A garden-centre chain needs a folding garden armchair for small terraces and balconies. Customers sit at a table for a meal or lean back with a book, then fold the chair away to make room. Many of them are older. They should be able to fold it in one movement while standing, with nothing to unhook, and carry it without it falling open. It stays outdoors from spring to autumn in sun and rain, and winters in a shed.

The chair ships fully assembled and flat in a carton. It sells in the lower-middle price range, so factory cost matters more than extra functions.

The maker is a wooden-furniture factory with a small metal shop. Assembly is by hand in jigs, by semi-skilled staff, so no joint may depend on a fitter's feel.

| Subject | Target or limit |
|---|---|
| Volume | 20,000 a year |
| Factory cost | at most 25 euros |
| User | 110 kg: 1,100 N on the seat, with 410 N on the upper back |
| Seat overload | 1,600 N once, without breaking |
| Each armrest | 400 N down, 200 N sideways, anywhere along it |
| Standard | EN 581, domestic seating |
| Open size | at most 650 deep, 560 wide, 1,000 mm high |
| Seat | at least 360 mm wide at the front; surface 400 to 500 mm above the floor |
| Armrest top | at most 700 mm high, to go under a table |
| Back | leans 15 to 25 degrees from upright |
| Folded | at most 1,200 mm long and 200 mm thick |
| Mass | at most 7.5 kg |
| Effort to fold | at most 50 N at the hand |
| Life | 1,000 folds |

**Design reasoning**

Positions are in the side view: x rearward from the front toe, z up, in mm.

## What the sitter does to two crossed frames

Two crossed frames with a seat between them fold flat and need little timber. The posts are front leg and back upright in one curve. The rear legs cross outside them.

The feet want to spread, and the seat ties them. With 1,100 N at mid-seat, the front feet carry 1,100 × 320/443 = 795 N. Moments about the crossing, which lies 176 mm from the line through the seat pivots, give a seat tension of (795 × 193 + 550 × 100)/176 ≈ 1,180 N. With 410 N on the back as well, I estimate 2,400 N, and size for that.

## Something must slide when the X closes

The seat pivots on the rear legs at (-16, 420) and on the posts at (325, 395). With a fixed crossing, these three points make a rigid triangle, so one joint has to slide.

| Choice | Option | Outcome |
|---|---|---|
| Sliding joint | Seat's rear joint slides on the post | Loses: it travels from 196 mm above the crossing to 32 mm below it, through the crossing bolt |
| | Crossing slides: pin in a groove | Chosen: 219 mm of travel, hidden inside the leg |
| Open stop | Pin against the groove's end | Loses: at an estimated 890 N a side, about 28 MPa across the post's grain at the pin hole |
| | Stretcher edge against the posts | Chosen: 890/(10 × 17) ≈ 5 MPa |
| Armrests | Fixed to the posts | Lose: they reach 379 mm forward, against 200 mm folded thickness |
| | Pivoted, with a strut | Chosen |
| Seat tie | Side rails | Lose: two more pieces and their joints |
| | The slats themselves | Chosen |
| Back | Reclining | Loses on cost: more pivots and a catch |
| | Fixed at 18.8 degrees | Chosen |

The 12 mm guide pin enters the leg by 9.2 mm, in a groove 12.5 mm wide. Open, it stays 2 mm clear of the groove's upper end, so the stretcher takes the load. More weight presses that stop harder, and no latch is needed. Folded, the pin meets the lower end.

## A seat that works as a tie

Each seat rail has an 8 × 4 mm tongue that sits in a housing across all nine slats. At the rear the slats total 318 mm in width, so 2,400/(4 × 318) ≈ 1.9 MPa. Screws from below only hold the slats down.

The slats are 12 mm thick. At 20 mm, seat and back together would gain about 1.3 kg and break the mass limit. Gaps of 4.5 mm drain rain.

Each seat pivot is a 10 mm steel tube, 48 mm deep in the rail's end, clamped by an M6 bolt against a hidden nut. The bolt's 5.3 mm shank alone has a fifth of the tube's section modulus and would bend.

## Armrests that climb out of the way

Open, the armrest, strut and frames form a rigid triangle. As the seat lifts, the rear leg rises and the strut pushes the armrest up beside the post.

With 400 N at the tip, the strut fork takes 400 × 377/242 ≈ 620 N along the strut, whose line passes 242 mm from the armrest's pivot. The fork is a bent steel bracket whose ears lie nearly in line with the strut. A sleeve bolted against one ear keeps the strut free to turn.

## Staying folded without a strap or a fitter's feel

Bolts tightened on wood would need setting by feel, and would change with the weather. Here every bolt at the rear seat, lower strut and armrest pivots tightens fully on the end of a steel axle. The axle's length fixes a 3.3 mm gap, which squeezes two disc springs from 1.35 to 1.15 mm each. Their friction is meant to hold the chair folded. Another 0.7 mm of travel takes up swelling.

At the front seat pivots the leg frame floats instead, with 0.8 mm under each bolt head, so the widths of seat and leg frame need not match exactly.

## Timber and steel for 20,000 sets

Teak would suit the weather but not the cost; pine would need preservative. Oiled acacia is the compromise. Posts and legs are 21 mm thick. With the whole load on the rear feet, each leg sees 616 × 250 N·mm at the crossing, about 23 MPa.

| Pieces | Material | Process | What it asks |
|---|---|---|---|
| Posts, rear legs | Acacia | Routed from planed board | Grain along the curve; cutter radii in mortises and groove |
| Stretchers, back rails | Acacia | Moulded, tenons milled | One section; tenon flush with one face |
| Seat rails | Acacia | Moulded, routed, drilled | Stock drill sizes |
| Straight slats | Acacia | Moulded, crosscut, drilled; seat slats housed | One thickness, two widths |
| Edge slats, armrests, struts | Acacia | Routed, drilled | Gentle curves |
| Brackets | S235, 2.5 mm, zinc plated | Progressive die | Bend radius of one thickness |
| Pivot bushes | S355 tube, zinc plated | Sawn, tumbled | Accurate length |
| Post and leg nuts | 23MnB4, zinc plated | Cold headed, tapped, hardened | Accurate length |
| Badge | Aluminium 5052-H32 | Blanked, anodised | Rounded corners |

Bolts, seat and sleeve nuts, disc springs, washers, wood screws and the grooved guide pins are catalogue items.

## Getting the leg frame over the pins

1. Press nuts and guide pins into the posts. Glue the front stretcher and back rails between them, then glue and screw on the back slats.
2. Glue the rear legs to their two stretchers; press in their nuts and bond on the badge.
3. Pass the leg frame over the front feet, 28 degrees askew, and straighten it onto the pins. A square approach would foul them.
4. Glue and screw the seat. Set it between the frames, fill the gaps with springs and washers, then fit bushes, nuts and bolts.
5. Fit brackets and struts to the armrests, slide these over springs onto their axles and bolt up with threadlocker.

## What holds and what must be tried

| Target | Verdict |
|---|---|
| Open size | Met: 563 × 507 × 880 mm, of 650 × 560 × 1,000 |
| Seat | Met: 402 mm wide at the front, of at least 360; 446 mm high there, about 418 at the rear, within 400 to 500 |
| Armrest top | Met: 630 mm at its highest, of 700 |
| Back lean | Met: 18.8 degrees, within 15 to 25 |
| Folded length | Met: at most 719 + 379 ≈ 1,100 mm, toe to armrest nose, of 1,200 |
| Folded thickness | Estimated 162 mm; to be tested |
| Mass | Met: about 6.6 kg with acacia at 700 kg/m³, of 7.5 |
| 1,100 N with 410 N on the back | To be tested. Weak spot: the guide pin may press about 28 MPa along the post's grain at its hole's mouth; if wet acacia can't bear that, the pin must be thicker |
| 1,600 N, EN 581 | To be tested |
| Armrest, 400 N down | To be tested. The bend itself sees about 62 MPa, but the roots of its relief slots are a stress peak with a thin margin. That peak has to be calculated before the die is cut, and may call for heavier sheet |
| Armrest, 200 N sideways | To be tested. At the tip it is 76 N·m on two axles; the wood round them gives way before the steel, with little to spare. Each axle's share must be worked out first, and posts and legs thickened there if it is too much |
| Effort to fold | Estimated 37 N; to be tested |
| Staying folded | To be tested, also with dry wood: 0.4 mm of shrinkage in a pivot's stack would free its springs. If the wood's seasonal movement comes to more, each gap needs extra springs and a longer axle to make room for them |
| 1,000 folds | To be tested |
| Sun and rain, spring to autumn | Not shown: plated bolts, brackets and axles sit in damp acacia. Zinc thickness and re-oiling interval are still to be set, then tried by weathering |
| 25 euros | Not costed; pieces, hardware and labour must be priced before release. Served by acacia, the fixed back, one slat thickness, no side rails and catalogue hardware |
| 20,000 a year | Served by moulded sections, routing jigs and one die for 40,000 brackets |

design.py (build123d, millimetres) builds the pieces and their assembly, and ends with product, the parts list, where each made piece names the folder of its shop programs. Its other words: bodies: what moves as one, the first standing still; joins: how the copies of a body hold; joints: a tree, each at 0 in the pose drawn; stops: copies that meet at the end of a range; loops: pins that close a linkage; order: each copy with the way it comes from, and how far; show: about six seconds of the product at work; along: threaded on before the wire is fixed; seat: steadied by a rider; carries: the load of its use; yearly: how many are made in a year; spec: the ratings, loads, sizes and flows of such a product; turn: leaves its place by turning.

FILE: design.py
"""Folding garden armchair of acacia. The front is toward -x, the sitter's left toward -y."""
from math import atan2, cos, degrees, dist, radians, sin, sqrt, tan

from build123d import *


def step(point, angle, along, across=0):
    """A point of the side view, so far along and to the left of a direction."""
    a = radians(angle)
    return point[0] + along * cos(a) - across * sin(a), point[1] + along * sin(a) + across * cos(a)


# Timber
FRAME_T = 21  # posts and rear legs
EASE = 2  # radius of the edges
BAR_W, BAR_T, BAR_EASE = 35, 16, 3  # stretchers and back rails
TENON_T, TENON_L = 8, 14  # blind barefaced tenons, as wide as their bars
GLUE_GAP, MORTISE_DEPTH = 0.2, 15
MORTISE_L, MORTISE_W, MORTISE_R = BAR_W + GLUE_GAP, TENON_T + GLUE_GAP, BAR_EASE + GLUE_GAP / 2
TENON_OFF = (BAR_T - TENON_T) / 2  # from the bar's middle, away from the near edge of its post or leg
SLAT_T, WIDE_W, NARROW_W, SLAT_GAP = 12, 60, 23, 4.5

# Fittings: M6 connector bolts with 4 mm sockets, and the nuts, washers and screws that go with them
THREAD, KEY, HEAD_D, HEAD_H = 6, 4, 14.5, 2
SHANK_D, THREAD_L, SOCKET_DEPTH = 5.3, 30, 2.6  # as the bolts are sold
SEAT_BOLT_L, ARM_BOLT_L = 80, 20
RUN_OUT = 2  # plain shank under the head of a short bolt
CAP_D, SLEEVE_D, SLEEVE_L = 17, 8, 25  # sleeve nut in the bracket
PLATE_W, PLATE_H, PLATE_T = 16, 10, 6  # rectangular nut in the seat rail
AXLE_D = 10  # the bushes and nuts on which seat, armrests and struts turn
BUSH_WALL, BUSH_IN = 1.5, 48  # steel tube that carries a seat pivot, and its depth in the rail
NUT_HEAD_D, NUT_HEAD_H, NUT_CHAMFER, NUT_RIBS = 18, 2.3, 0.5, 18  # post and leg nuts, and the length of their ribs
NUT_DEPTH, NUT_THREAD_L = ARM_BOLT_L + 2, 2 * THREAD  # only the bottom of the hole is tapped
NUT_MOUTH_D, NUT_MOUTH_L = 6.4, NUT_DEPTH - NUT_THREAD_L  # the rest clears tap and bolt
DISC_D, DISC_BORE, DISC_T, DISC_FREE, DISC_H = 20, 10.2, 0.8, 1.35, 1.15  # DIN 2093 B 20, free and fitted height: 390 N
SHIM = (21, 10.2, 0.5)  # washer between disc spring and wood: outside, bore, thickness
STEEL = (20, 8.4, 2)  # washer in the bracket
SPACER = (20, 10.5, 2)  # ISO 7089 M10 washer between seat and rear leg
PIN_D, PIN_L, PIN_IN, PIN_CHAMFER = 12, 30, 17.5, 1.2  # guide pin to ISO 8745, and its depth in the post
SCREW_D, SCREW_HEAD = 3.5, 7
SEAT_SCREW_L, BACK_SCREW_L, BRACKET_SCREW_L = 35, 25, 20

# Holes
SINK_D, SINK_DEPTH = 15.5, 2.3  # seat of a bolt's head
END_PLAY = 0.8  # under each front seat bolt's head: the leg frame floats on its bushes, whatever the widths come to
LEG_SINK_DEPTH = SINK_DEPTH + END_PLAY
BOLT_HOLE, SLEEVE_HOLE, PIN_HOLE = 7, 8.2, 11.9
POCKET_L, POCKET_W = 22.4, 6.2  # for the rectangular nut
AXLE_HOLE, BUSH_SEAT, NUT_HOLE = 10.2, 10.1, 9.9  # running, pushed in and pressed in
BOLT_DEPTH = 62  # in the seat rails' ends
SCREW_HOLE, PILOT, SLAT_PILOT_DEPTH, ARM_PILOT_DEPTH = 3.8, 2.5, 9.5, 18.5

# Widths, from the chair's middle
POST_OUT = 201
POST_IN = POST_OUT - FRAME_T
# Each bolt of seat rear, armrest and strut is tightened on its bush or nut, and so squeezes two disc springs between two shims.
# Their friction keeps the chair folded, and the travel that is left takes up the swelling of the wood.
PIVOT_GAP = 2 * (SHIM[2] + DISC_H)
LEG_IN = POST_OUT + PIVOT_GAP
LEG_OUT = LEG_IN + FRAME_T
BUSH_L = BUSH_IN + PIVOT_GAP + FRAME_T - SINK_DEPTH

# Side view (x, z). A curved edge is a starting direction and the points that its tangent arcs join.
TOE, TOE_RISE, STOP = (0, 8), 44.5, (199, 233)  # the upper rear stretcher bears on the posts at the stop
POST_FRONT = (TOE_RISE, [TOE, STOP, (353, 500), (494, 881)])
STOP_RISE = 2 * degrees(atan2(STOP[1] - TOE[1], STOP[0] - TOE[0])) - TOE_RISE
POST_REAR = (45.5, [(64, 0), (201, 155), (391, 482), (526, 871)])
POST_GRAIN, POST_TOP_R = 60, 3
LEG_UNDER = (134, [(444, 0), (335, 104), (-38, 410)])
LEG_UPPER = (133, [(505, 9), (400, 110), (-38, 462)])
LEG_GRAIN, LEG_TOP_R, LEG_CORNER_R = -40, 11, 6
TOE_R, SOLE_R, HEEL_R = 10, 3, 15

# Seat
SEAT_PIVOT, SEAT_SLOPE, SEAT_SPAN = (325, 395), 4.2, 342
FRONT_PIVOT = step(SEAT_PIVOT, -SEAT_SLOPE, -SEAT_SPAN)
SEAT_L, SEAT_NOSE = 395, 21  # slats, and their reach past the front pivot
FLARE_FROM, FLARE_TO = 100, 200  # the edge slats narrow between these distances from the front
RAIL_W, RAIL_H = 34, 26  # seat rails
TONGUE_W, TONGUE_H = 8, 4  # on each rail; it lies in a housing in every slat, so that the seat ties the frames together
HOUSINGS = (SEAT_NOSE, SEAT_NOSE + SEAT_SPAN)
FRONT_RAIL_L, REAR_RAIL_L = 2 * POST_OUT, 2 * (POST_IN - PIVOT_GAP)
POCKET_IN, POCKET_DEPTH = BUSH_IN + POCKET_W / 2, (RAIL_H + PLATE_H) / 2
SCREW_OFF, EDGE_OFF = 11, 4  # the screws pass beside the bushes, and the outer ones keep back from the rails' ends
SEAT_PILOTS = (HOUSINGS[0] + SCREW_OFF, HOUSINGS[1] - SCREW_OFF)
WIDE_YS = [k * (WIDE_W + SLAT_GAP) for k in (-1, 0, 1)]
NARROW_YS = [WIDE_YS[-1] + (WIDE_W - NARROW_W) / 2 + k * (NARROW_W + SLAT_GAP) for k in (1, 2, 3)]
SLAT_YS = sorted(WIDE_YS + [s * y for s in (-1, 1) for y in NARROW_YS])
SEAT_SCREW_YS = [SLAT_YS[0] + EDGE_OFF, *SLAT_YS[1:-1], SLAT_YS[-1] - EDGE_OFF]

# Back
BACK_FOOT, BACK_RISE, BACK_L = (397, 580), 71.2, 312  # lower front corner of the slats, their angle and length
BACK_RAIL_IN = 40  # from the slats' ends
BACK_PILOTS = (BACK_RAIL_IN, BACK_L - BACK_RAIL_IN)

# Cross bars: centre in the side view, and direction of the broad face
FRONT_BAR = ((120, 96), 49)
BACK_BARS = [(step(BACK_FOOT, BACK_RISE, x, -SLAT_T - BAR_T / 2), BACK_RISE) for x in BACK_PILOTS]
UPPER_BAR = (step(STOP, STOP_RISE, 0, BAR_W / 2), STOP_RISE - 90)  # its edge lies flat on the posts
LOWER_BAR = ((444, 54), 137)
POST_BARS, LEG_BARS = [FRONT_BAR, *BACK_BARS], [UPPER_BAR, LOWER_BAR]
BADGE_L, BADGE_W, BADGE_T, BADGE_R = 40, 20, 1, 1  # a plain plate

# Guide: the pin stays clear of the groove's upper end when the chair is open, and meets the lower end when it is folded
GUIDE_PIN = (225, 226)  # in the middle of the crossing
GROOVE_ANGLE, GROOVE_W = -42, 12.5
GROOVE_DEPTH, GROOVE_SPARE = 10, 2
FOLD = 93  # turn of the seat
PIN_FROM_PIVOT = step((0, 0), -GROOVE_ANGLE, GUIDE_PIN[0] - FRONT_PIVOT[0], GUIDE_PIN[1] - FRONT_PIVOT[1])
FOLDED_PIVOT = step(SEAT_PIVOT, -SEAT_SLOPE - FOLD, -SEAT_SPAN)
STROKE = sqrt(dist(FOLDED_PIVOT, GUIDE_PIN) ** 2 - PIN_FROM_PIVOT[1] ** 2) - PIN_FROM_PIVOT[0]
GROOVE = (step(GUIDE_PIN, GROOVE_ANGLE, (STROKE - GROOVE_SPARE) / 2), GROOVE_ANGLE)
GROOVE_L = STROKE + GROOVE_SPARE + PIN_D
SKEW, SKEW_OFF = 28, 22  # turned so far about a line behind the left pin, the leg frame comes off both pins

# Armrest, bracket and strut
ARM_PIVOT, ARM_SLOPE = (410, 590), 4.5
ARM_REACH, ARM_TAIL = 379, 19  # before and behind the pivot
ARM_T = 22
ARM_W, ARM_NECK_W, ARM_NOSE_R = 49, 28, 10  # in plan
ARM_IN = POST_OUT + PIVOT_GAP
NECK_FROM, NECK_TO = 120, 55  # the armrest narrows between these distances from the pivot
ARM_TAIL_R, ARM_EASE = 8, 3
STRUT_SPAN, STRUT_RISE, STRUT_END, STRUT_W = 218, 63.3, 21, 28
STRUT_T = 18
STRUT_Y = LEG_OUT + PIVOT_GAP + STRUT_T / 2
POST_NUT_L, LEG_NUT_L = (FRAME_T + PIVOT_GAP + wood - SINK_DEPTH for wood in (ARM_NECK_W, STRUT_T))
BRACKET_AT, SHEET, BEND_R = 269, 2.5, 2.5
BASE_L = 64
BASE_W, BASE_R = 30, 9
EAR_W, EAR_H, EAR_SLANT = 17, 25, 20
RELIEF_W, BASE_HOLE, EAR_HOLE = 3, 4, 6.2
BASE_HOLES = [(x, y) for x in (-21, 21) for y in (-6.25, 6.25)]
FORK_IN = (SLEEVE_L - SHEET) / 2  # the sleeve passes through one ear and is bolted against the other, so the strut stays free
FORK_OUT = FORK_IN + SHEET
BEND_Y, BEND_Z = FORK_IN - BEND_R, SHEET + BEND_R  # axis of the bends
EAR_ROOT = EAR_W / cos(radians(EAR_SLANT))
EAR_LEAD = (EAR_H - BEND_Z) * tan(radians(EAR_SLANT))
RELIEF_X = (EAR_ROOT + RELIEF_W) / 2
ARM_PILOTS = [(x - BRACKET_AT, y + STRUT_Y - ARM_IN) for x, y in BASE_HOLES]
FORK_PIVOT = step(ARM_PIVOT, -ARM_SLOPE, -BRACKET_AT - EAR_LEAD, -ARM_T / 2 - EAR_H)
STRUT_PIVOT = step(FORK_PIVOT, STRUT_RISE, -STRUT_SPAN)

UP = (Align.CENTER, Align.CENTER, Align.MIN)
DOWN = (Align.CENTER, Align.CENTER, Align.MAX)


def side_view(grain, z=0):
    """The side view on a board whose grain runs along X and whose origin is on the guide pin."""
    return Plane(Rot(0, 0, -grain) * Pos(-GUIDE_PIN[0], -GUIDE_PIN[1], z))


def side_outline(first, second, corners):
    """A leg between two curved edges, with a level sole and a blunt toe; corners are (point, radius)."""
    toe = (first[1][0][0], 0)
    with BuildSketch() as outline:
        with BuildLine():
            for angle, points in (first, second):
                heading = step((0, 0), angle, 1)
                for start, end in zip(points, points[1:]):
                    heading = TangentArc(start, end, tangent=heading) % 1
            Polyline(first[1][0], toe, second[1][0])
            Line(first[1][-1], second[1][-1])
        make_face()
        for point, radius in [(toe, SOLE_R), (first[1][0], TOE_R), (second[1][0], HEEL_R), *corners]:
            fillet(outline.vertices().sort_by_distance(point)[0], radius)
    return outline.sketch


def mortise():
    """About the bar's middle. Under the shoulder the cutter runs out at both corners, to let the tenon's square edges in."""
    with BuildSketch() as pocket:
        with Locations((0, TENON_OFF)):
            Rectangle(MORTISE_L - 2 * MORTISE_R, MORTISE_W)
        with Locations(*[(s * (MORTISE_L / 2 - MORTISE_R), TENON_OFF - MORTISE_R / 2) for s in (-1, 1)]):
            SlotOverall(MORTISE_W + MORTISE_R, 2 * MORTISE_R, rotation=90)
    return pocket.sketch


def faces_edges(part):
    """The edges round the two faces of a board."""
    levels = part.edges().group_by(Axis.Z)
    return levels[0] + levels[-1]


def make_left_post():
    """The outer face is up."""
    outer, inner = side_view(POST_GRAIN, FRAME_T / 2), side_view(POST_GRAIN, -FRAME_T / 2)
    outline = side_outline(POST_FRONT, POST_REAR, [(POST_FRONT[1][-1], POST_TOP_R), (POST_REAR[1][-1], POST_TOP_R)])
    pocket = mortise()
    with BuildPart() as post:
        with BuildSketch(inner):
            add(outline)
        extrude(amount=FRAME_T)
        fillet(faces_edges(post), EASE)
        with BuildSketch(inner):
            with Locations(*[Location(*bar) for bar in POST_BARS]):
                add(pocket)
        extrude(amount=MORTISE_DEPTH, mode=Mode.SUBTRACT)
        with Locations(outer * Pos(SEAT_PIVOT)):
            CounterBoreHole(AXLE_HOLE / 2, SINK_D / 2, SINK_DEPTH)
        with Locations(outer * Pos(ARM_PIVOT)):
            Hole(NUT_HOLE / 2)
        with Locations(outer * Pos(GUIDE_PIN)):
            Hole(PIN_HOLE / 2, PIN_IN)
    return post.part


def make_right_post():
    return mirror(make_left_post(), Plane.XY)


def make_left_leg():
    """The outer face is up."""
    outer, inner = side_view(LEG_GRAIN, FRAME_T / 2), side_view(LEG_GRAIN, -FRAME_T / 2)
    outline = side_outline(LEG_UPPER, LEG_UNDER, [(LEG_UPPER[1][-1], LEG_TOP_R), (LEG_UNDER[1][-1], LEG_CORNER_R)])
    pocket = mortise()
    with BuildPart() as leg:
        with BuildSketch(inner):
            add(outline)
        extrude(amount=FRAME_T)
        fillet(faces_edges(leg), EASE)
        with BuildSketch(inner):
            with Locations(*[Location(*bar) for bar in LEG_BARS]):
                add(pocket)
        extrude(amount=MORTISE_DEPTH, mode=Mode.SUBTRACT)
        with BuildSketch(inner):
            with Locations(Location(*GROOVE)):
                SlotOverall(GROOVE_L, GROOVE_W)
        extrude(amount=GROOVE_DEPTH, mode=Mode.SUBTRACT)
        with Locations(outer * Pos(FRONT_PIVOT)):
            CounterBoreHole(AXLE_HOLE / 2, SINK_D / 2, LEG_SINK_DEPTH)
        with Locations(outer * Pos(STRUT_PIVOT)):
            Hole(NUT_HOLE / 2)
    return leg.part


def make_right_leg():
    return mirror(make_left_leg(), Plane.XY)


def tenoned_bar(shoulder):
    """A bar along Y with a tenon at each end, flush with its upper face."""
    with BuildPart() as bar:
        with BuildSketch(Plane.XZ):
            RectangleRounded(BAR_W, BAR_T, BAR_EASE)
        extrude(amount=shoulder + TENON_L, both=True)
        with Locations(*[(0, s * (shoulder + TENON_L / 2), BAR_T / 2 - TENON_T) for s in (-1, 1)]):
            Box(BAR_W, TENON_L, BAR_T, align=DOWN, mode=Mode.SUBTRACT)
    return bar.part


def make_front_stretcher():
    return tenoned_bar(POST_IN)


def make_rear_stretcher():
    return tenoned_bar(LEG_IN)


def make_back_rail():
    with BuildPart() as rail:
        add(tenoned_bar(POST_IN))
        with Locations(*[Pos(0, y, -BAR_T / 2) * Rot(180, 0, 0) for y in SLAT_YS]):
            CounterSinkHole(SCREW_HOLE / 2, SCREW_HEAD / 2, counter_sink_angle=90)
    return rail.part


def seat_rail(length):
    """A tongued rail along Y; the bolt clamps the bush in each end against a flat nut, which is pushed in from below."""
    under = Plane(origin=(0, 0, -RAIL_H / 2), x_dir=(1, 0, 0), z_dir=(0, 0, -1))
    with BuildPart() as rail:
        with BuildSketch(Plane.XZ):
            Rectangle(RAIL_W, RAIL_H)
            fillet(vertices().group_by(Axis.Y)[0], EASE)
            with Locations((0, (RAIL_H + TONGUE_H) / 2)):
                Rectangle(TONGUE_W, TONGUE_H)
        extrude(amount=length / 2, both=True)
        with Locations(*[Pos(0, s * length / 2, 0) * Rot(-90 * s, 0, 0) for s in (-1, 1)]):
            Hole(BUSH_SEAT / 2, POCKET_IN)
            Hole(BOLT_HOLE / 2, BOLT_DEPTH)
        with BuildSketch(under):
            with GridLocations(0, length - 2 * POCKET_IN, 1, 2):
                SlotOverall(POCKET_L, POCKET_W)
        extrude(amount=-POCKET_DEPTH, mode=Mode.SUBTRACT)
        with Locations(*[under * Pos(SCREW_OFF, y) for y in SEAT_SCREW_YS]):
            CounterSinkHole(SCREW_HOLE / 2, SCREW_HEAD / 2, counter_sink_angle=90)
    return rail.part


def make_front_seat_rail():
    return seat_rail(FRONT_RAIL_L)


def make_rear_seat_rail():
    return seat_rail(REAR_RAIL_L)


def slat(length, width, pilots):
    """A slat along X, face up, with blind pilot holes in its back."""
    with BuildPart() as strip:
        Box(length, width, SLAT_T, align=(Align.MIN, Align.CENTER, Align.MIN))
        fillet(strip.edges().group_by(Axis.Z)[-1] + strip.edges().group_by(Axis.Z)[0].filter_by(Axis.X), EASE)
        with Locations(*[(x, 0) for x in pilots]):
            Hole(PILOT / 2, SLAT_PILOT_DEPTH)
    return strip.part


def housed(strip):
    """A seat slat with the two housings across its back."""
    with BuildPart() as seat_slat:
        add(strip)
        with Locations(*[(x, 0) for x in HOUSINGS]):
            Box(TONGUE_W + GLUE_GAP, 2 * WIDE_W, TONGUE_H + GLUE_GAP, align=UP, mode=Mode.SUBTRACT)
    return seat_slat.part


def make_wide_seat_slat():
    return housed(slat(SEAT_L, WIDE_W, SEAT_PILOTS))


def make_narrow_seat_slat():
    return housed(slat(SEAT_L, NARROW_W, SEAT_PILOTS))


def make_wide_back_slat():
    return slat(BACK_L, WIDE_W, BACK_PILOTS)


def make_narrow_back_slat():
    return slat(BACK_L, NARROW_W, BACK_PILOTS)


def waisted_outline(front, rear, inside, wide, narrow):
    """A board with one straight edge; the other runs in an S-curve from the point wide to the point narrow."""
    middle = ((wide[0] + narrow[0]) / 2, (wide[1] + narrow[1]) / 2)
    with BuildSketch() as outline:
        with BuildLine():
            Polyline(narrow, (rear, narrow[1]), (rear, inside), (front, inside), (front, wide[1]), wide)
            TangentArc(wide, middle, tangent=(1, 0))
            TangentArc(narrow, middle, tangent=(-1, 0))
        make_face()
    return outline.sketch


def make_right_edge_slat():
    outline = waisted_outline(0, SEAT_L, -NARROW_W / 2, (FLARE_FROM, POST_OUT - NARROW_YS[-1]), (FLARE_TO, NARROW_W / 2))
    with BuildPart() as strip:
        extrude(outline, SLAT_T, dir=(0, 0, 1))
        fillet(faces_edges(strip), EASE)
        with Locations(*[(x, -EDGE_OFF) for x in SEAT_PILOTS]):
            Hole(PILOT / 2, SLAT_PILOT_DEPTH)
    return housed(strip.part)


def make_left_edge_slat():
    return mirror(make_right_edge_slat(), Plane.XZ)


def arm_plan():
    outline = waisted_outline(-ARM_REACH, ARM_TAIL, 0, (-NECK_FROM, ARM_W), (-NECK_TO, ARM_NECK_W))
    with BuildSketch() as plan:
        add(outline)
        fillet(plan.vertices().group_by(Axis.X)[0], ARM_NOSE_R)
    return plan.sketch


def make_right_armrest():
    """The origin is on the pivot, in the inner edge."""
    plan = arm_plan()
    with BuildPart() as arm:
        extrude(plan, ARM_T / 2, both=True)
        fillet(faces_edges(arm).filter_by_position(Axis.X, -ARM_REACH, 0), ARM_EASE)
        with BuildSketch(Plane.XZ):  # the tail is rounded above and below
            with Locations((ARM_TAIL - ARM_REACH, 0)):
                RectangleRounded(2 * ARM_REACH, ARM_T, ARM_TAIL_R)
        extrude(amount=-ARM_W, mode=Mode.INTERSECT)
        with Locations(Pos(0, ARM_NECK_W, 0) * Rot(-90, 0, 0)):
            CounterBoreHole(AXLE_HOLE / 2, SINK_D / 2, SINK_DEPTH)
        with Locations(*[(x, y, -ARM_T / 2) for x, y in ARM_PILOTS]):
            Hole(PILOT / 2, ARM_PILOT_DEPTH)
    return arm.part


def make_left_armrest():
    return mirror(make_right_armrest(), Plane.XZ)


def make_strut():
    """The origin is on the lower pivot; the outer face is up."""
    with BuildPart() as strut:
        with BuildSketch():
            with Locations((STRUT_SPAN / 2, 0)):
                SlotOverall(STRUT_SPAN + 2 * STRUT_END, STRUT_W)
        extrude(amount=STRUT_T / 2, both=True)
        fillet(faces_edges(strut), EASE)
        with Locations((0, 0, STRUT_T / 2)):
            CounterBoreHole(AXLE_HOLE / 2, SINK_D / 2, SINK_DEPTH)
        with Locations((STRUT_SPAN, 0)):
            Hole(SLEEVE_HOLE / 2)
    return strut.part


def make_bracket():
    """A fork, ears up."""
    with BuildPart() as bracket:
        with BuildSketch():
            RectangleRounded(BASE_L, BASE_W, BASE_R)
            with Locations((0, BEND_Y + BASE_W / 2)):
                Rectangle(EAR_ROOT, BASE_W, mode=Mode.SUBTRACT)
            with Locations(*[(s * RELIEF_X, BEND_Y + BASE_W / 2) for s in (-1, 1)]):
                SlotCenterToCenter(BASE_W, RELIEF_W, rotation=90, mode=Mode.SUBTRACT)
        extrude(amount=SHEET)
        with BuildSketch(Plane.YZ):  # the bend
            with Locations((BEND_Y, BEND_Z)):
                Circle(BEND_R + SHEET)
                Circle(BEND_R, mode=Mode.SUBTRACT)
                Rectangle(BEND_Z, BEND_Z, align=(Align.MIN, Align.MAX), mode=Mode.INTERSECT)
        extrude(amount=EAR_ROOT / 2, both=True)
        with BuildSketch(Plane.XZ.offset(-FORK_IN)):  # the ear
            SlotCenterPoint((0, BEND_Z), (-EAR_LEAD, EAR_H), EAR_W)
            split(bisect_by=Plane.ZX.offset(BEND_Z))
            with Locations((-EAR_LEAD, EAR_H)):
                Circle(EAR_HOLE / 2, mode=Mode.SUBTRACT)
        extrude(amount=-SHEET)
        split(bisect_by=Plane.ZX)
        mirror(about=Plane.XZ)
        with BuildSketch(Plane.XZ):  # one ear is opened out for the sleeve
            with Locations((-EAR_LEAD, EAR_H)):
                Circle(SLEEVE_HOLE / 2)
        extrude(amount=FORK_OUT, mode=Mode.SUBTRACT)
        with Locations(*[(x, y, SHEET) for x, y in BASE_HOLES]):
            CounterSinkHole(BASE_HOLE / 2, SCREW_HEAD / 2, counter_sink_angle=90)
    return bracket.part


def make_badge():
    with BuildPart() as badge:
        with BuildSketch():
            RectangleRounded(BADGE_W, BADGE_L, BADGE_R)
        extrude(amount=BADGE_T)
    return badge.part


def make_pivot_bush():
    with BuildPart() as bush:
        Cylinder(AXLE_D / 2, BUSH_L, align=UP)
        Hole(AXLE_D / 2 - BUSH_WALL)
    return bush.part


def axle_nut(length):
    """A ribbed axle that is driven in from inside and needs no key; the bolt's head is tightened on its end."""
    with BuildPart() as nut:
        Cylinder(NUT_HEAD_D / 2, NUT_HEAD_H, align=DOWN)
        Cylinder(AXLE_D / 2, length, align=UP)  # the ribs under the head are drawn plain
        chamfer([nut.edges().sort_by(Axis.Z)[k] for k in (0, -1)], NUT_CHAMFER)
        with Locations((0, 0, length)):
            CounterBoreHole(THREAD / 2, NUT_MOUTH_D / 2, NUT_MOUTH_L, NUT_DEPTH)
    return nut.part

def make_post_nut():
    return axle_nut(POST_NUT_L)


def make_leg_nut():
    return axle_nut(LEG_NUT_L)


def make_guide_pin():
    with BuildPart() as pin:
        Cylinder(PIN_D / 2, PIN_L, align=UP)  # the end in the post has three ridged grooves, 12.3 across, and is drawn plain
        chamfer(pin.edges().filter_by(GeomType.CIRCLE), PIN_CHAMFER)
    return pin.part


def make_bolt(length):
    with BuildPart() as bolt:
        Cylinder(HEAD_D / 2, HEAD_H, align=UP)
        fillet(bolt.edges().sort_by(Axis.Z)[-1], HEAD_H / 2)
        Cylinder(SHANK_D / 2, length, align=DOWN)
        with Locations((0, 0, -length)):
            Cylinder(THREAD / 2, min(THREAD_L, length - RUN_OUT), align=UP)
        chamfer(bolt.edges().sort_by(Axis.Z)[0], 0.6)
        with BuildSketch(Plane.XY.offset(HEAD_H)):
            RegularPolygon(KEY / 2, 6, major_radius=False)
        extrude(amount=-SOCKET_DEPTH, mode=Mode.SUBTRACT)
    return bolt.part


def make_fork_nut():
    with BuildPart() as nut:
        Cylinder(CAP_D / 2, HEAD_H, align=UP)
        fillet(nut.edges().sort_by(Axis.Z)[-1], 0.6 * HEAD_H)
        Cylinder(SLEEVE_D / 2, SLEEVE_L, align=DOWN)
        chamfer(nut.edges().group_by(Axis.Z)[0], 0.3)
        with Locations((0, 0, -SLEEVE_L)):
            Hole(THREAD / 2, SLEEVE_L - 3)
        with BuildSketch(Plane.XY.offset(HEAD_H)):
            RegularPolygon(KEY / 2, 6, major_radius=False)
        extrude(amount=-KEY, mode=Mode.SUBTRACT)
    return nut.part


def make_seat_nut():
    with BuildPart() as nut:
        Box(PLATE_W, PLATE_H, PLATE_T, align=DOWN)
        Hole(THREAD / 2)
    return nut.part


def make_washer(outside, bore, thickness):
    with BuildPart() as washer:
        Cylinder(outside / 2, thickness, align=UP)
        Hole(bore / 2)
    return washer.part


def make_disc_spring():
    """As fitted, with the outer edge on z = 0."""
    with BuildPart() as disc:
        with BuildSketch(Plane.XZ):
            Polygon((DISC_D / 2, 0), (DISC_D / 2, DISC_T), (DISC_BORE / 2, DISC_H), (DISC_BORE / 2, DISC_H - DISC_T), align=None)
        revolve(axis=Axis.Z)
    return disc.part


def make_screw(length):
    r, head = SCREW_D / 2, SCREW_HEAD / 2
    with BuildPart() as screw:
        with BuildSketch(Plane.XZ):
            Polygon((0, 0), (0, -length), (0.15, -length), (r, 1.2 * SCREW_D - length), (r, r - head), (head, 0), align=None)
        revolve(axis=Axis.Z)
    return screw.part


def across(point, angle, y=0):
    """A place in the chair whose X points along an angle of the side view."""
    return Pos(point[0], y, point[1]) * Rot(0, -angle, 0)


def board(grain, y):
    """The place of a post or leg."""
    return across(GUIDE_PIN, grain, y) * Rot(90, 0, 0)


def axle(point, y):
    """Left and right places on a pivot, with Z outward."""
    return [across(point, 0, s * y) * Rot(-90 * s, 0, 0) for s in (-1, 1)]


if __name__ == "__main__":
    seat = across(FRONT_PIVOT, -SEAT_SLOPE)
    slats = seat * Pos(-SEAT_NOSE, 0, RAIL_H / 2)
    back = across(BACK_FOOT, BACK_RISE) * Pos(0, 0, -SLAT_T)
    arm = across(ARM_PIVOT, -ARM_SLOPE)
    over = Rot(180, 0, 0)
    brackets = [arm * Pos(-BRACKET_AT, s * STRUT_Y, -ARM_T / 2) * over for s in (-1, 1)]
    bushes = [seat * Pos(x, s * (y / 2 - BUSH_IN)) * Rot(-90 * s, 0, 0) for x, y in ((0, FRONT_RAIL_L), (SEAT_SPAN, REAR_RAIL_L)) for s in (-1, 1)]
    forks = [across(FORK_PIVOT, 0, s * STRUT_Y) * Rot(90, 0, 0) for s in (-1, 1)]
    gaps = axle(SEAT_PIVOT, REAR_RAIL_L / 2) + axle(STRUT_PIVOT, LEG_OUT) + axle(ARM_PIVOT, POST_OUT)
    gap_faces = gaps + [place * Pos(0, 0, PIVOT_GAP) * over for place in gaps]
    rear_stretcher, back_rail, strut, bracket = make_rear_stretcher(), make_back_rail(), make_strut(), make_bracket()
    wide_back, narrow_back = make_wide_back_slat(), make_narrow_back_slat()
    wide_seat, narrow_seat = make_wide_seat_slat(), make_narrow_seat_slat()
    seat_bolt, arm_bolt = make_bolt(SEAT_BOLT_L), make_bolt(ARM_BOLT_L)
    seat_screw, back_screw, bracket_screw = map(make_screw, (SEAT_SCREW_L, BACK_SCREW_L, BRACKET_SCREW_L))
    fork_nut, leg_nut, post_nut = make_fork_nut(), make_leg_nut(), make_post_nut()
    shim, steel, spacer, disc = make_washer(*SHIM), make_washer(*STEEL), make_washer(*SPACER), make_disc_spring()
    seat_nut, bush, pin = make_seat_nut(), make_pivot_bush(), make_guide_pin()
    assembly = Compound(children=[
        board(POST_GRAIN, FRAME_T / 2 - POST_OUT) * make_left_post(),  # Left post-1
        board(POST_GRAIN, POST_OUT - FRAME_T / 2) * make_right_post(),  # Right post-1
        across(*FRONT_BAR) * make_front_stretcher(),  # Front stretcher-1
        *[across(*bar) * back_rail for bar in BACK_BARS],  # Back rail
        *[back * Pos(0, y) * wide_back for y in WIDE_YS],  # Wide back slat
        *[back * Pos(0, s * y) * narrow_back for s in (-1, 1) for y in NARROW_YS],  # Narrow back slat
        *[back * Pos(x, y, -BAR_T) * over * back_screw for x in BACK_PILOTS for y in SLAT_YS],  # Back screw
        *[place * pin for place in axle(GUIDE_PIN, POST_OUT - PIN_IN)],  # Guide pin
        *[place * post_nut for place in axle(ARM_PIVOT, POST_IN)],  # Post nut
        board(LEG_GRAIN, FRAME_T / 2 - LEG_OUT) * make_left_leg(),  # Left leg-1
        board(LEG_GRAIN, LEG_OUT - FRAME_T / 2) * make_right_leg(),  # Right leg-1
        *[across(*bar) * rear_stretcher for bar in LEG_BARS],  # Rear stretcher
        across(*LOWER_BAR) * over * Pos(0, 0, BAR_T / 2) * make_badge(),  # Badge-1
        seat * make_front_seat_rail(),  # Front seat rail-1
        seat * Pos(SEAT_SPAN, 0) * Rot(0, 0, 180) * make_rear_seat_rail(),  # Rear seat rail-1
        *[slats * Pos(0, y) * wide_seat for y in WIDE_YS],  # Wide seat slat
        *[slats * Pos(0, s * y) * narrow_seat for s in (-1, 1) for y in NARROW_YS[:-1]],  # Narrow seat slat
        slats * Pos(0, -NARROW_YS[-1]) * make_left_edge_slat(),  # Left edge slat-1
        slats * Pos(0, NARROW_YS[-1]) * make_right_edge_slat(),  # Right edge slat-1
        *[slats * Pos(x, y, -RAIL_H) * over * seat_screw for x in SEAT_PILOTS for y in SEAT_SCREW_YS],  # Seat screw
        *[place * seat_nut for place in bushes],  # Seat nut
        *[place * bush for place in bushes],  # Pivot bush
        *[place * Pos(0, 0, BUSH_L) * seat_bolt for place in bushes],  # Seat bolt
        arm * Pos(0, -ARM_IN) * make_left_armrest(),  # Left armrest-1
        arm * Pos(0, ARM_IN) * make_right_armrest(),  # Right armrest-1
        *[place * bracket for place in brackets],  # Bracket
        *[place * Pos(x, y, SHEET) * bracket_screw for place in brackets for x, y in BASE_HOLES],  # Bracket screw
        *[across(STRUT_PIVOT, STRUT_RISE, s * STRUT_Y) * Rot(-90 * s, 0, 0) * strut for s in (-1, 1)],  # Strut
        *[place * Pos(0, 0, -FORK_OUT) * over * fork_nut for place in forks],  # Fork nut
        *[place * leg_nut for place in axle(STRUT_PIVOT, LEG_IN)],  # Leg nut
        *[place * Pos(0, 0, FORK_OUT) * arm_bolt for place in forks],  # Strut bolt
        *[place * arm_bolt for place in axle(STRUT_PIVOT, LEG_IN + LEG_NUT_L)],  # Strut bolt
        *[place * arm_bolt for place in axle(ARM_PIVOT, POST_IN + POST_NUT_L)],  # Arm bolt
        *[place * turn * Pos(0, 0, STRUT_T / 2) * steel for turn in (Rot(), over) for place in forks],  # Steel washer
        *[place * spacer for place in axle(FRONT_PIVOT, FRONT_RAIL_L / 2)],  # Seat washer
        *[place * shim for place in gap_faces],  # Shim
        *[place * Pos(0, 0, SHIM[2]) * disc for place in gap_faces],  # Disc spring
    ])


def copies(name, *numbers):
    return [f"{name}-{n}" for n in numbers]


def hinge(name, on, moves, point, y=0, **more):
    return {"name": name, "type": "hinge", "on": on, "moves": moves, "at": [point[0], y, point[1]], "axis": [0, 1, 0], **more}


def thread(male, start, end):
    return [{"male": male, "d": THREAD, "pitch": 1, "from": start, "to": end}]


def bolt(length):
    return {"bought": f"furniture connector bolt M6 x {length}, 4 mm hex socket, zinc steel", "material": "zinc steel", "finish": PLATED,
            "threads": thread(True, [0, 0, -length], [0, 0, min(THREAD_L, length - RUN_OUT) - length])}


def made_nut(folder, length):
    return {"folder": folder, "material": "bolt steel 23MnB4", "finish": PLATED,
            "threads": thread(False, [0, 0, length - NUT_DEPTH], [0, 0, length - NUT_MOUTH_L])}


def put(names, way, travel=60):
    return {"put": names, "from": way, "travel": travel}


def pair(name, left, way=1):
    """Steps that bring a left copy and the next, its right twin, from outside (way 1) or inside (-1)."""
    return [put([f"{name}-{left}"], [0, -way, 0]), put([f"{name}-{left + 1}"], [0, way, 0])]


def inner(*gaps):
    """The shim and disc spring on the inner side of each gap. Left and right: 1, 2 seat rear; 3, 4 struts; 5, 6 armrests."""
    return copies("Shim", *gaps) + copies("Disc spring", *gaps)


def outer(*gaps):
    return inner(*[n + 6 for n in gaps])


def pack(gap, way, travel):
    """Steps that fill a gap, from its inner face outward."""
    return [put([name], way, travel) for name in inner(gap) + outer(gap)[::-1]]


def normal(angle, way=1):
    return [-way * sin(radians(angle)), 0, way * cos(radians(angle))]


def arm_group(side, n):
    """An armrest with its bracket and strut; n is 1 on the left and 2 on the right."""
    down = normal(-ARM_SLOPE, -1)
    return {"group": f"{side} arm", "steps": [
        {"put": [f"{side} armrest-1"]}, put([f"Bracket-{n}"], down), put(copies("Bracket screw", *range(4 * n - 3, 4 * n + 1)), down),
        put([f"Strut-{n}"], down), put(copies("Steel washer", n, n + 2), down),
        put([f"Fork nut-{n}"], RIGHT), put([f"Strut bolt-{n}"], LEFT)]}


PLATED = "#c9b87c zinc steel"  # yellow-passivated zinc
LEFT, RIGHT, BELOW = [0, -1, 0], [0, 1, 0], [0, 0, -1]
WOODEN = ["Left post", "Right post", "Left leg", "Right leg", "Front stretcher", "Rear stretcher", "Back rail", "Wide back slat", "Narrow back slat",
          "Front seat rail", "Rear seat rail", "Wide seat slat", "Narrow seat slat", "Left edge slat", "Right edge slat", "Left armrest", "Right armrest", "Strut"]
BACK_SLATS = copies("Wide back slat", 1, 2, 3) + copies("Narrow back slat", *range(1, 7))
SEAT_SLATS = copies("Wide seat slat", 1, 2, 3) + copies("Narrow seat slat", 1, 2, 3, 4) + ["Left edge slat-1", "Right edge slat-1"]
BACK_RAILS, SEAT_RAILS, REAR_BARS = copies("Back rail", 1, 2), ["Front seat rail-1", "Rear seat rail-1"], copies("Rear stretcher", 1, 2)
BACK_SCREWS, SEAT_SCREWS = (copies(name, *range(1, 2 * len(SLAT_YS) + 1)) for name in ("Back screw", "Seat screw"))
SEAT_NUTS, BUSHES, SEAT_BOLTS = (copies(name, 1, 2, 3, 4) for name in ("Seat nut", "Pivot bush", "Seat bolt"))
POSTS, LEGS, SEAT_WASHERS = ["Left post-1", "Right post-1"], ["Left leg-1", "Right leg-1"], copies("Seat washer", 1, 2)
SKEW_AT = step(GUIDE_PIN, GROOVE_ANGLE, SKEW_OFF)
LOCKED = zip(SEAT_BOLTS + copies("Strut bolt", 1, 2, 3, 4) + copies("Arm bolt", 1, 2),
             SEAT_NUTS + copies("Fork nut", 1, 2) + copies("Leg nut", 1, 2) + copies("Post nut", 1, 2))

product = {
    "name": "Folding garden armchair",
    "yearly": 20000,
    "pieces": {
        **{name: {"folder": name.lower().replace(" ", "_"), "material": "acacia", "finish": "acacia"} for name in WOODEN},
        "Bracket": {"folder": "bracket", "material": "mild steel S235", "finish": PLATED},
        "Badge": {"folder": "badge", "material": "aluminium 5052-H32", "finish": "aluminium"},
        "Pivot bush": {"folder": "pivot_bush", "material": "structural steel S355", "finish": PLATED},
        "Guide pin": {"bought": f"grooved pin ISO 8745 {PIN_D} x {PIN_L}, half-length taper grooves, zinc steel", "material": "mild steel S235", "finish": PLATED},
        "Leg nut": made_nut("leg_nut", LEG_NUT_L), "Post nut": made_nut("post_nut", POST_NUT_L),
        "Seat bolt": bolt(SEAT_BOLT_L), "Arm bolt": bolt(ARM_BOLT_L), "Strut bolt": bolt(ARM_BOLT_L),
        "Fork nut": {"bought": "sleeve nut M6 x 25, flat head 17, hexagon socket 4, steel", "material": "mild steel S235", "finish": PLATED,
                     "threads": thread(False, [0, 0, -SLEEVE_L], [0, 0, -3])},
        "Seat nut": {"bought": "rectangular furniture nut M6, 16 x 10 x 6, steel", "material": "mild steel S235", "finish": "zinc steel",
                     "threads": thread(False, [0, 0, -PLATE_T], [0, 0, 0])},
        "Disc spring": {"bought": f"disc spring DIN 2093 B, 20 x 10.2 x 0.8, free height {DISC_FREE}, stainless",
                        "material": "stainless spring steel 301", "finish": "stainless steel"},
        "Shim": {"bought": "shim washer 10.2 x 21 x 0.5, stainless", "material": "stainless steel 304", "finish": "stainless steel"},
        "Steel washer": {"bought": "flat washer 8.4 x 20 x 2, zinc steel", "material": "mild steel S235", "finish": PLATED},
        "Seat washer": {"bought": "ISO7089 M10", "material": "stainless steel 304", "finish": "stainless steel"},
        "Seat screw": {"bought": f"WOOD {SCREW_D}x{SEAT_SCREW_L}", "material": "stainless steel 304", "finish": "stainless steel"},
        "Back screw": {"bought": f"WOOD {SCREW_D}x{BACK_SCREW_L}", "material": "stainless steel 304", "finish": "stainless steel"},
        "Bracket screw": {"bought": f"WOOD {SCREW_D}x{BRACKET_SCREW_L}", "finish": PLATED},
    },
    "bodies": {
        "frame": POSTS + outer(1, 2) + inner(5, 6),
        "seat": SEAT_RAILS + SEAT_SLATS + SEAT_SCREWS + SEAT_NUTS + BUSHES + SEAT_BOLTS + SEAT_WASHERS + inner(1, 2),
        "rear legs": LEGS + REAR_BARS + ["Badge-1"] + copies("Leg nut", 1, 2) + copies("Strut bolt", 3, 4) + inner(3, 4),
        "left arm": ["Left armrest-1", "Bracket-1", "Fork nut-1", "Strut bolt-1"] + copies("Bracket screw", 1, 2, 3, 4) + copies("Steel washer", 1, 3) + outer(5),
        "right arm": ["Right armrest-1", "Bracket-2", "Fork nut-2", "Strut bolt-2"] + copies("Bracket screw", 5, 6, 7, 8) + copies("Steel washer", 2, 4) + outer(6),
        "left strut": ["Strut-1"] + outer(3),
        "right strut": ["Strut-2"] + outer(4),
    },
    "joins": [
        # Waterproof wood glue on bare wood; the glued frames and the seat are oiled afterwards, not piece by piece
        *[[bar, post, "glue"] for bar in ["Front stretcher-1"] + BACK_RAILS for post in POSTS],
        *[[bar, leg, "glue"] for bar in REAR_BARS for leg in LEGS],
        *[[strip, rail, "glue"] for strip in BACK_SLATS for rail in BACK_RAILS],
        *[[strip, rail, "glue"] for strip in SEAT_SLATS for rail in SEAT_RAILS],
        *[[f"{name}-{n}", wood, "press"] for name, woods in (("Guide pin", POSTS), ("Post nut", POSTS), ("Leg nut", LEGS)) for n, wood in enumerate(woods, 1)],
        ["Badge-1", "Rear stretcher-2", "glue"],
        *[[screw, nut, "glue"] for screw, nut in LOCKED],  # threadlocker, which a key can undo
    ],
    "joints": [
        hinge("fold", "frame", "seat", SEAT_PIVOT, range=[0, FOLD], lifted=True, holds_by=copies("Disc spring", 1, 7)),
        hinge("legs", "seat", "rear legs", FRONT_PIVOT),
        hinge("left arm", "frame", "left arm", ARM_PIVOT, -ARM_IN),
        hinge("right arm", "frame", "right arm", ARM_PIVOT, ARM_IN),
        hinge("left strut", "rear legs", "left strut", STRUT_PIVOT, -STRUT_Y),
        hinge("right strut", "rear legs", "right strut", STRUT_PIVOT, STRUT_Y),
    ],
    "loops": [
        {"between": ["rear legs", "frame"], "type": "slot", "at": [GUIDE_PIN[0], -LEG_IN, GUIDE_PIN[1]], "axis": RIGHT, "along": normal(GROOVE_ANGLE - 90)},
        {"between": ["left strut", "left arm"], "at": [FORK_PIVOT[0], -STRUT_Y, FORK_PIVOT[1]], "axis": RIGHT},
        {"between": ["right strut", "right arm"], "at": [FORK_PIVOT[0], STRUT_Y, FORK_PIVOT[1]], "axis": RIGHT},
    ],
    "stops": [{"joint": "fold", "at": 0, "between": ["Rear stretcher-1", post]} for post in POSTS]
             + [{"joint": "fold", "at": FOLD, "between": [f"Guide pin-{n}", leg]} for n, leg in enumerate(LEGS, 1)],
    "order": [
        {"put": ["Left post-1"]}, put(["Post nut-1"], RIGHT), put(["Guide pin-1"], LEFT), put(["Front stretcher-1"] + BACK_RAILS, RIGHT),
        {"group": "right post", "steps": [{"put": ["Right post-1"]}, put(["Post nut-2"], LEFT), put(["Guide pin-2"], RIGHT)]}, put(["@right post"], RIGHT),
        put(BACK_SLATS, normal(BACK_RISE)), put(BACK_SCREWS, normal(BACK_RISE, -1)),
        {"group": "leg frame", "steps": [{"put": ["Left leg-1"]}, put(REAR_BARS, RIGHT), put(["Right leg-1"], RIGHT),
                                         *pair("Leg nut", 1, -1), put(["Badge-1"], normal(LOWER_BAR[1], -1))]},
        # The finished leg frame is passed askew over the front feet, and straightened onto the pins
        {"put": ["@leg frame"], "turn": {"at": [SKEW_AT[0], -POST_OUT, SKEW_AT[1]], "axis": normal(GROOVE_ANGLE), "angle": SKEW},
         "path": [[0, -6, 0], [400 * v for v in normal(GROOVE_ANGLE, -1)]]},
        {"group": "seat", "steps": [{"put": SEAT_RAILS}, put(SEAT_SLATS, normal(-SEAT_SLOPE)), put(SEAT_SCREWS, normal(-SEAT_SLOPE, -1))]},
        put(["@seat"], normal(-SEAT_SLOPE), 100), *pack(1, BELOW, 30), *pack(2, BELOW, 30), put(SEAT_WASHERS, BELOW, 30),
        *pair("Pivot bush", 3), *pair("Pivot bush", 1), put(SEAT_NUTS, normal(-SEAT_SLOPE, -1)), *pair("Seat bolt", 3), *pair("Seat bolt", 1),
        *pack(3, LEFT, 30), *pack(5, LEFT, 40), arm_group("Left", 1), put(["@Left arm"], LEFT),
        *pack(4, RIGHT, 30), *pack(6, RIGHT, 40), arm_group("Right", 2), put(["@Right arm"], RIGHT),
        *pair("Strut bolt", 3), *pair("Arm bolt", 1),
    ],
    "show": [{"move": {"fold": 0}, "seconds": 0.5}, {"move": {"fold": FOLD}, "seconds": 2.5}, {"move": {"fold": FOLD}, "seconds": 0.5}, {"move": {"fold": 0}, "seconds": 2.5}],
    "carries": [{"on": SEAT_SLATS, "newtons": 1100}],
    "spec": {"size": [570, 505, 880], "grams": 5900,
             "loads": [{"on": "Back rail-2", "newtons": 410, "way": normal(BACK_RISE, -1)},
                       {"on": "Left armrest-1", "newtons": 400, "way": [0, 0, -1]},
                       {"on": "Right armrest-1", "newtons": 200, "way": RIGHT}]},
}
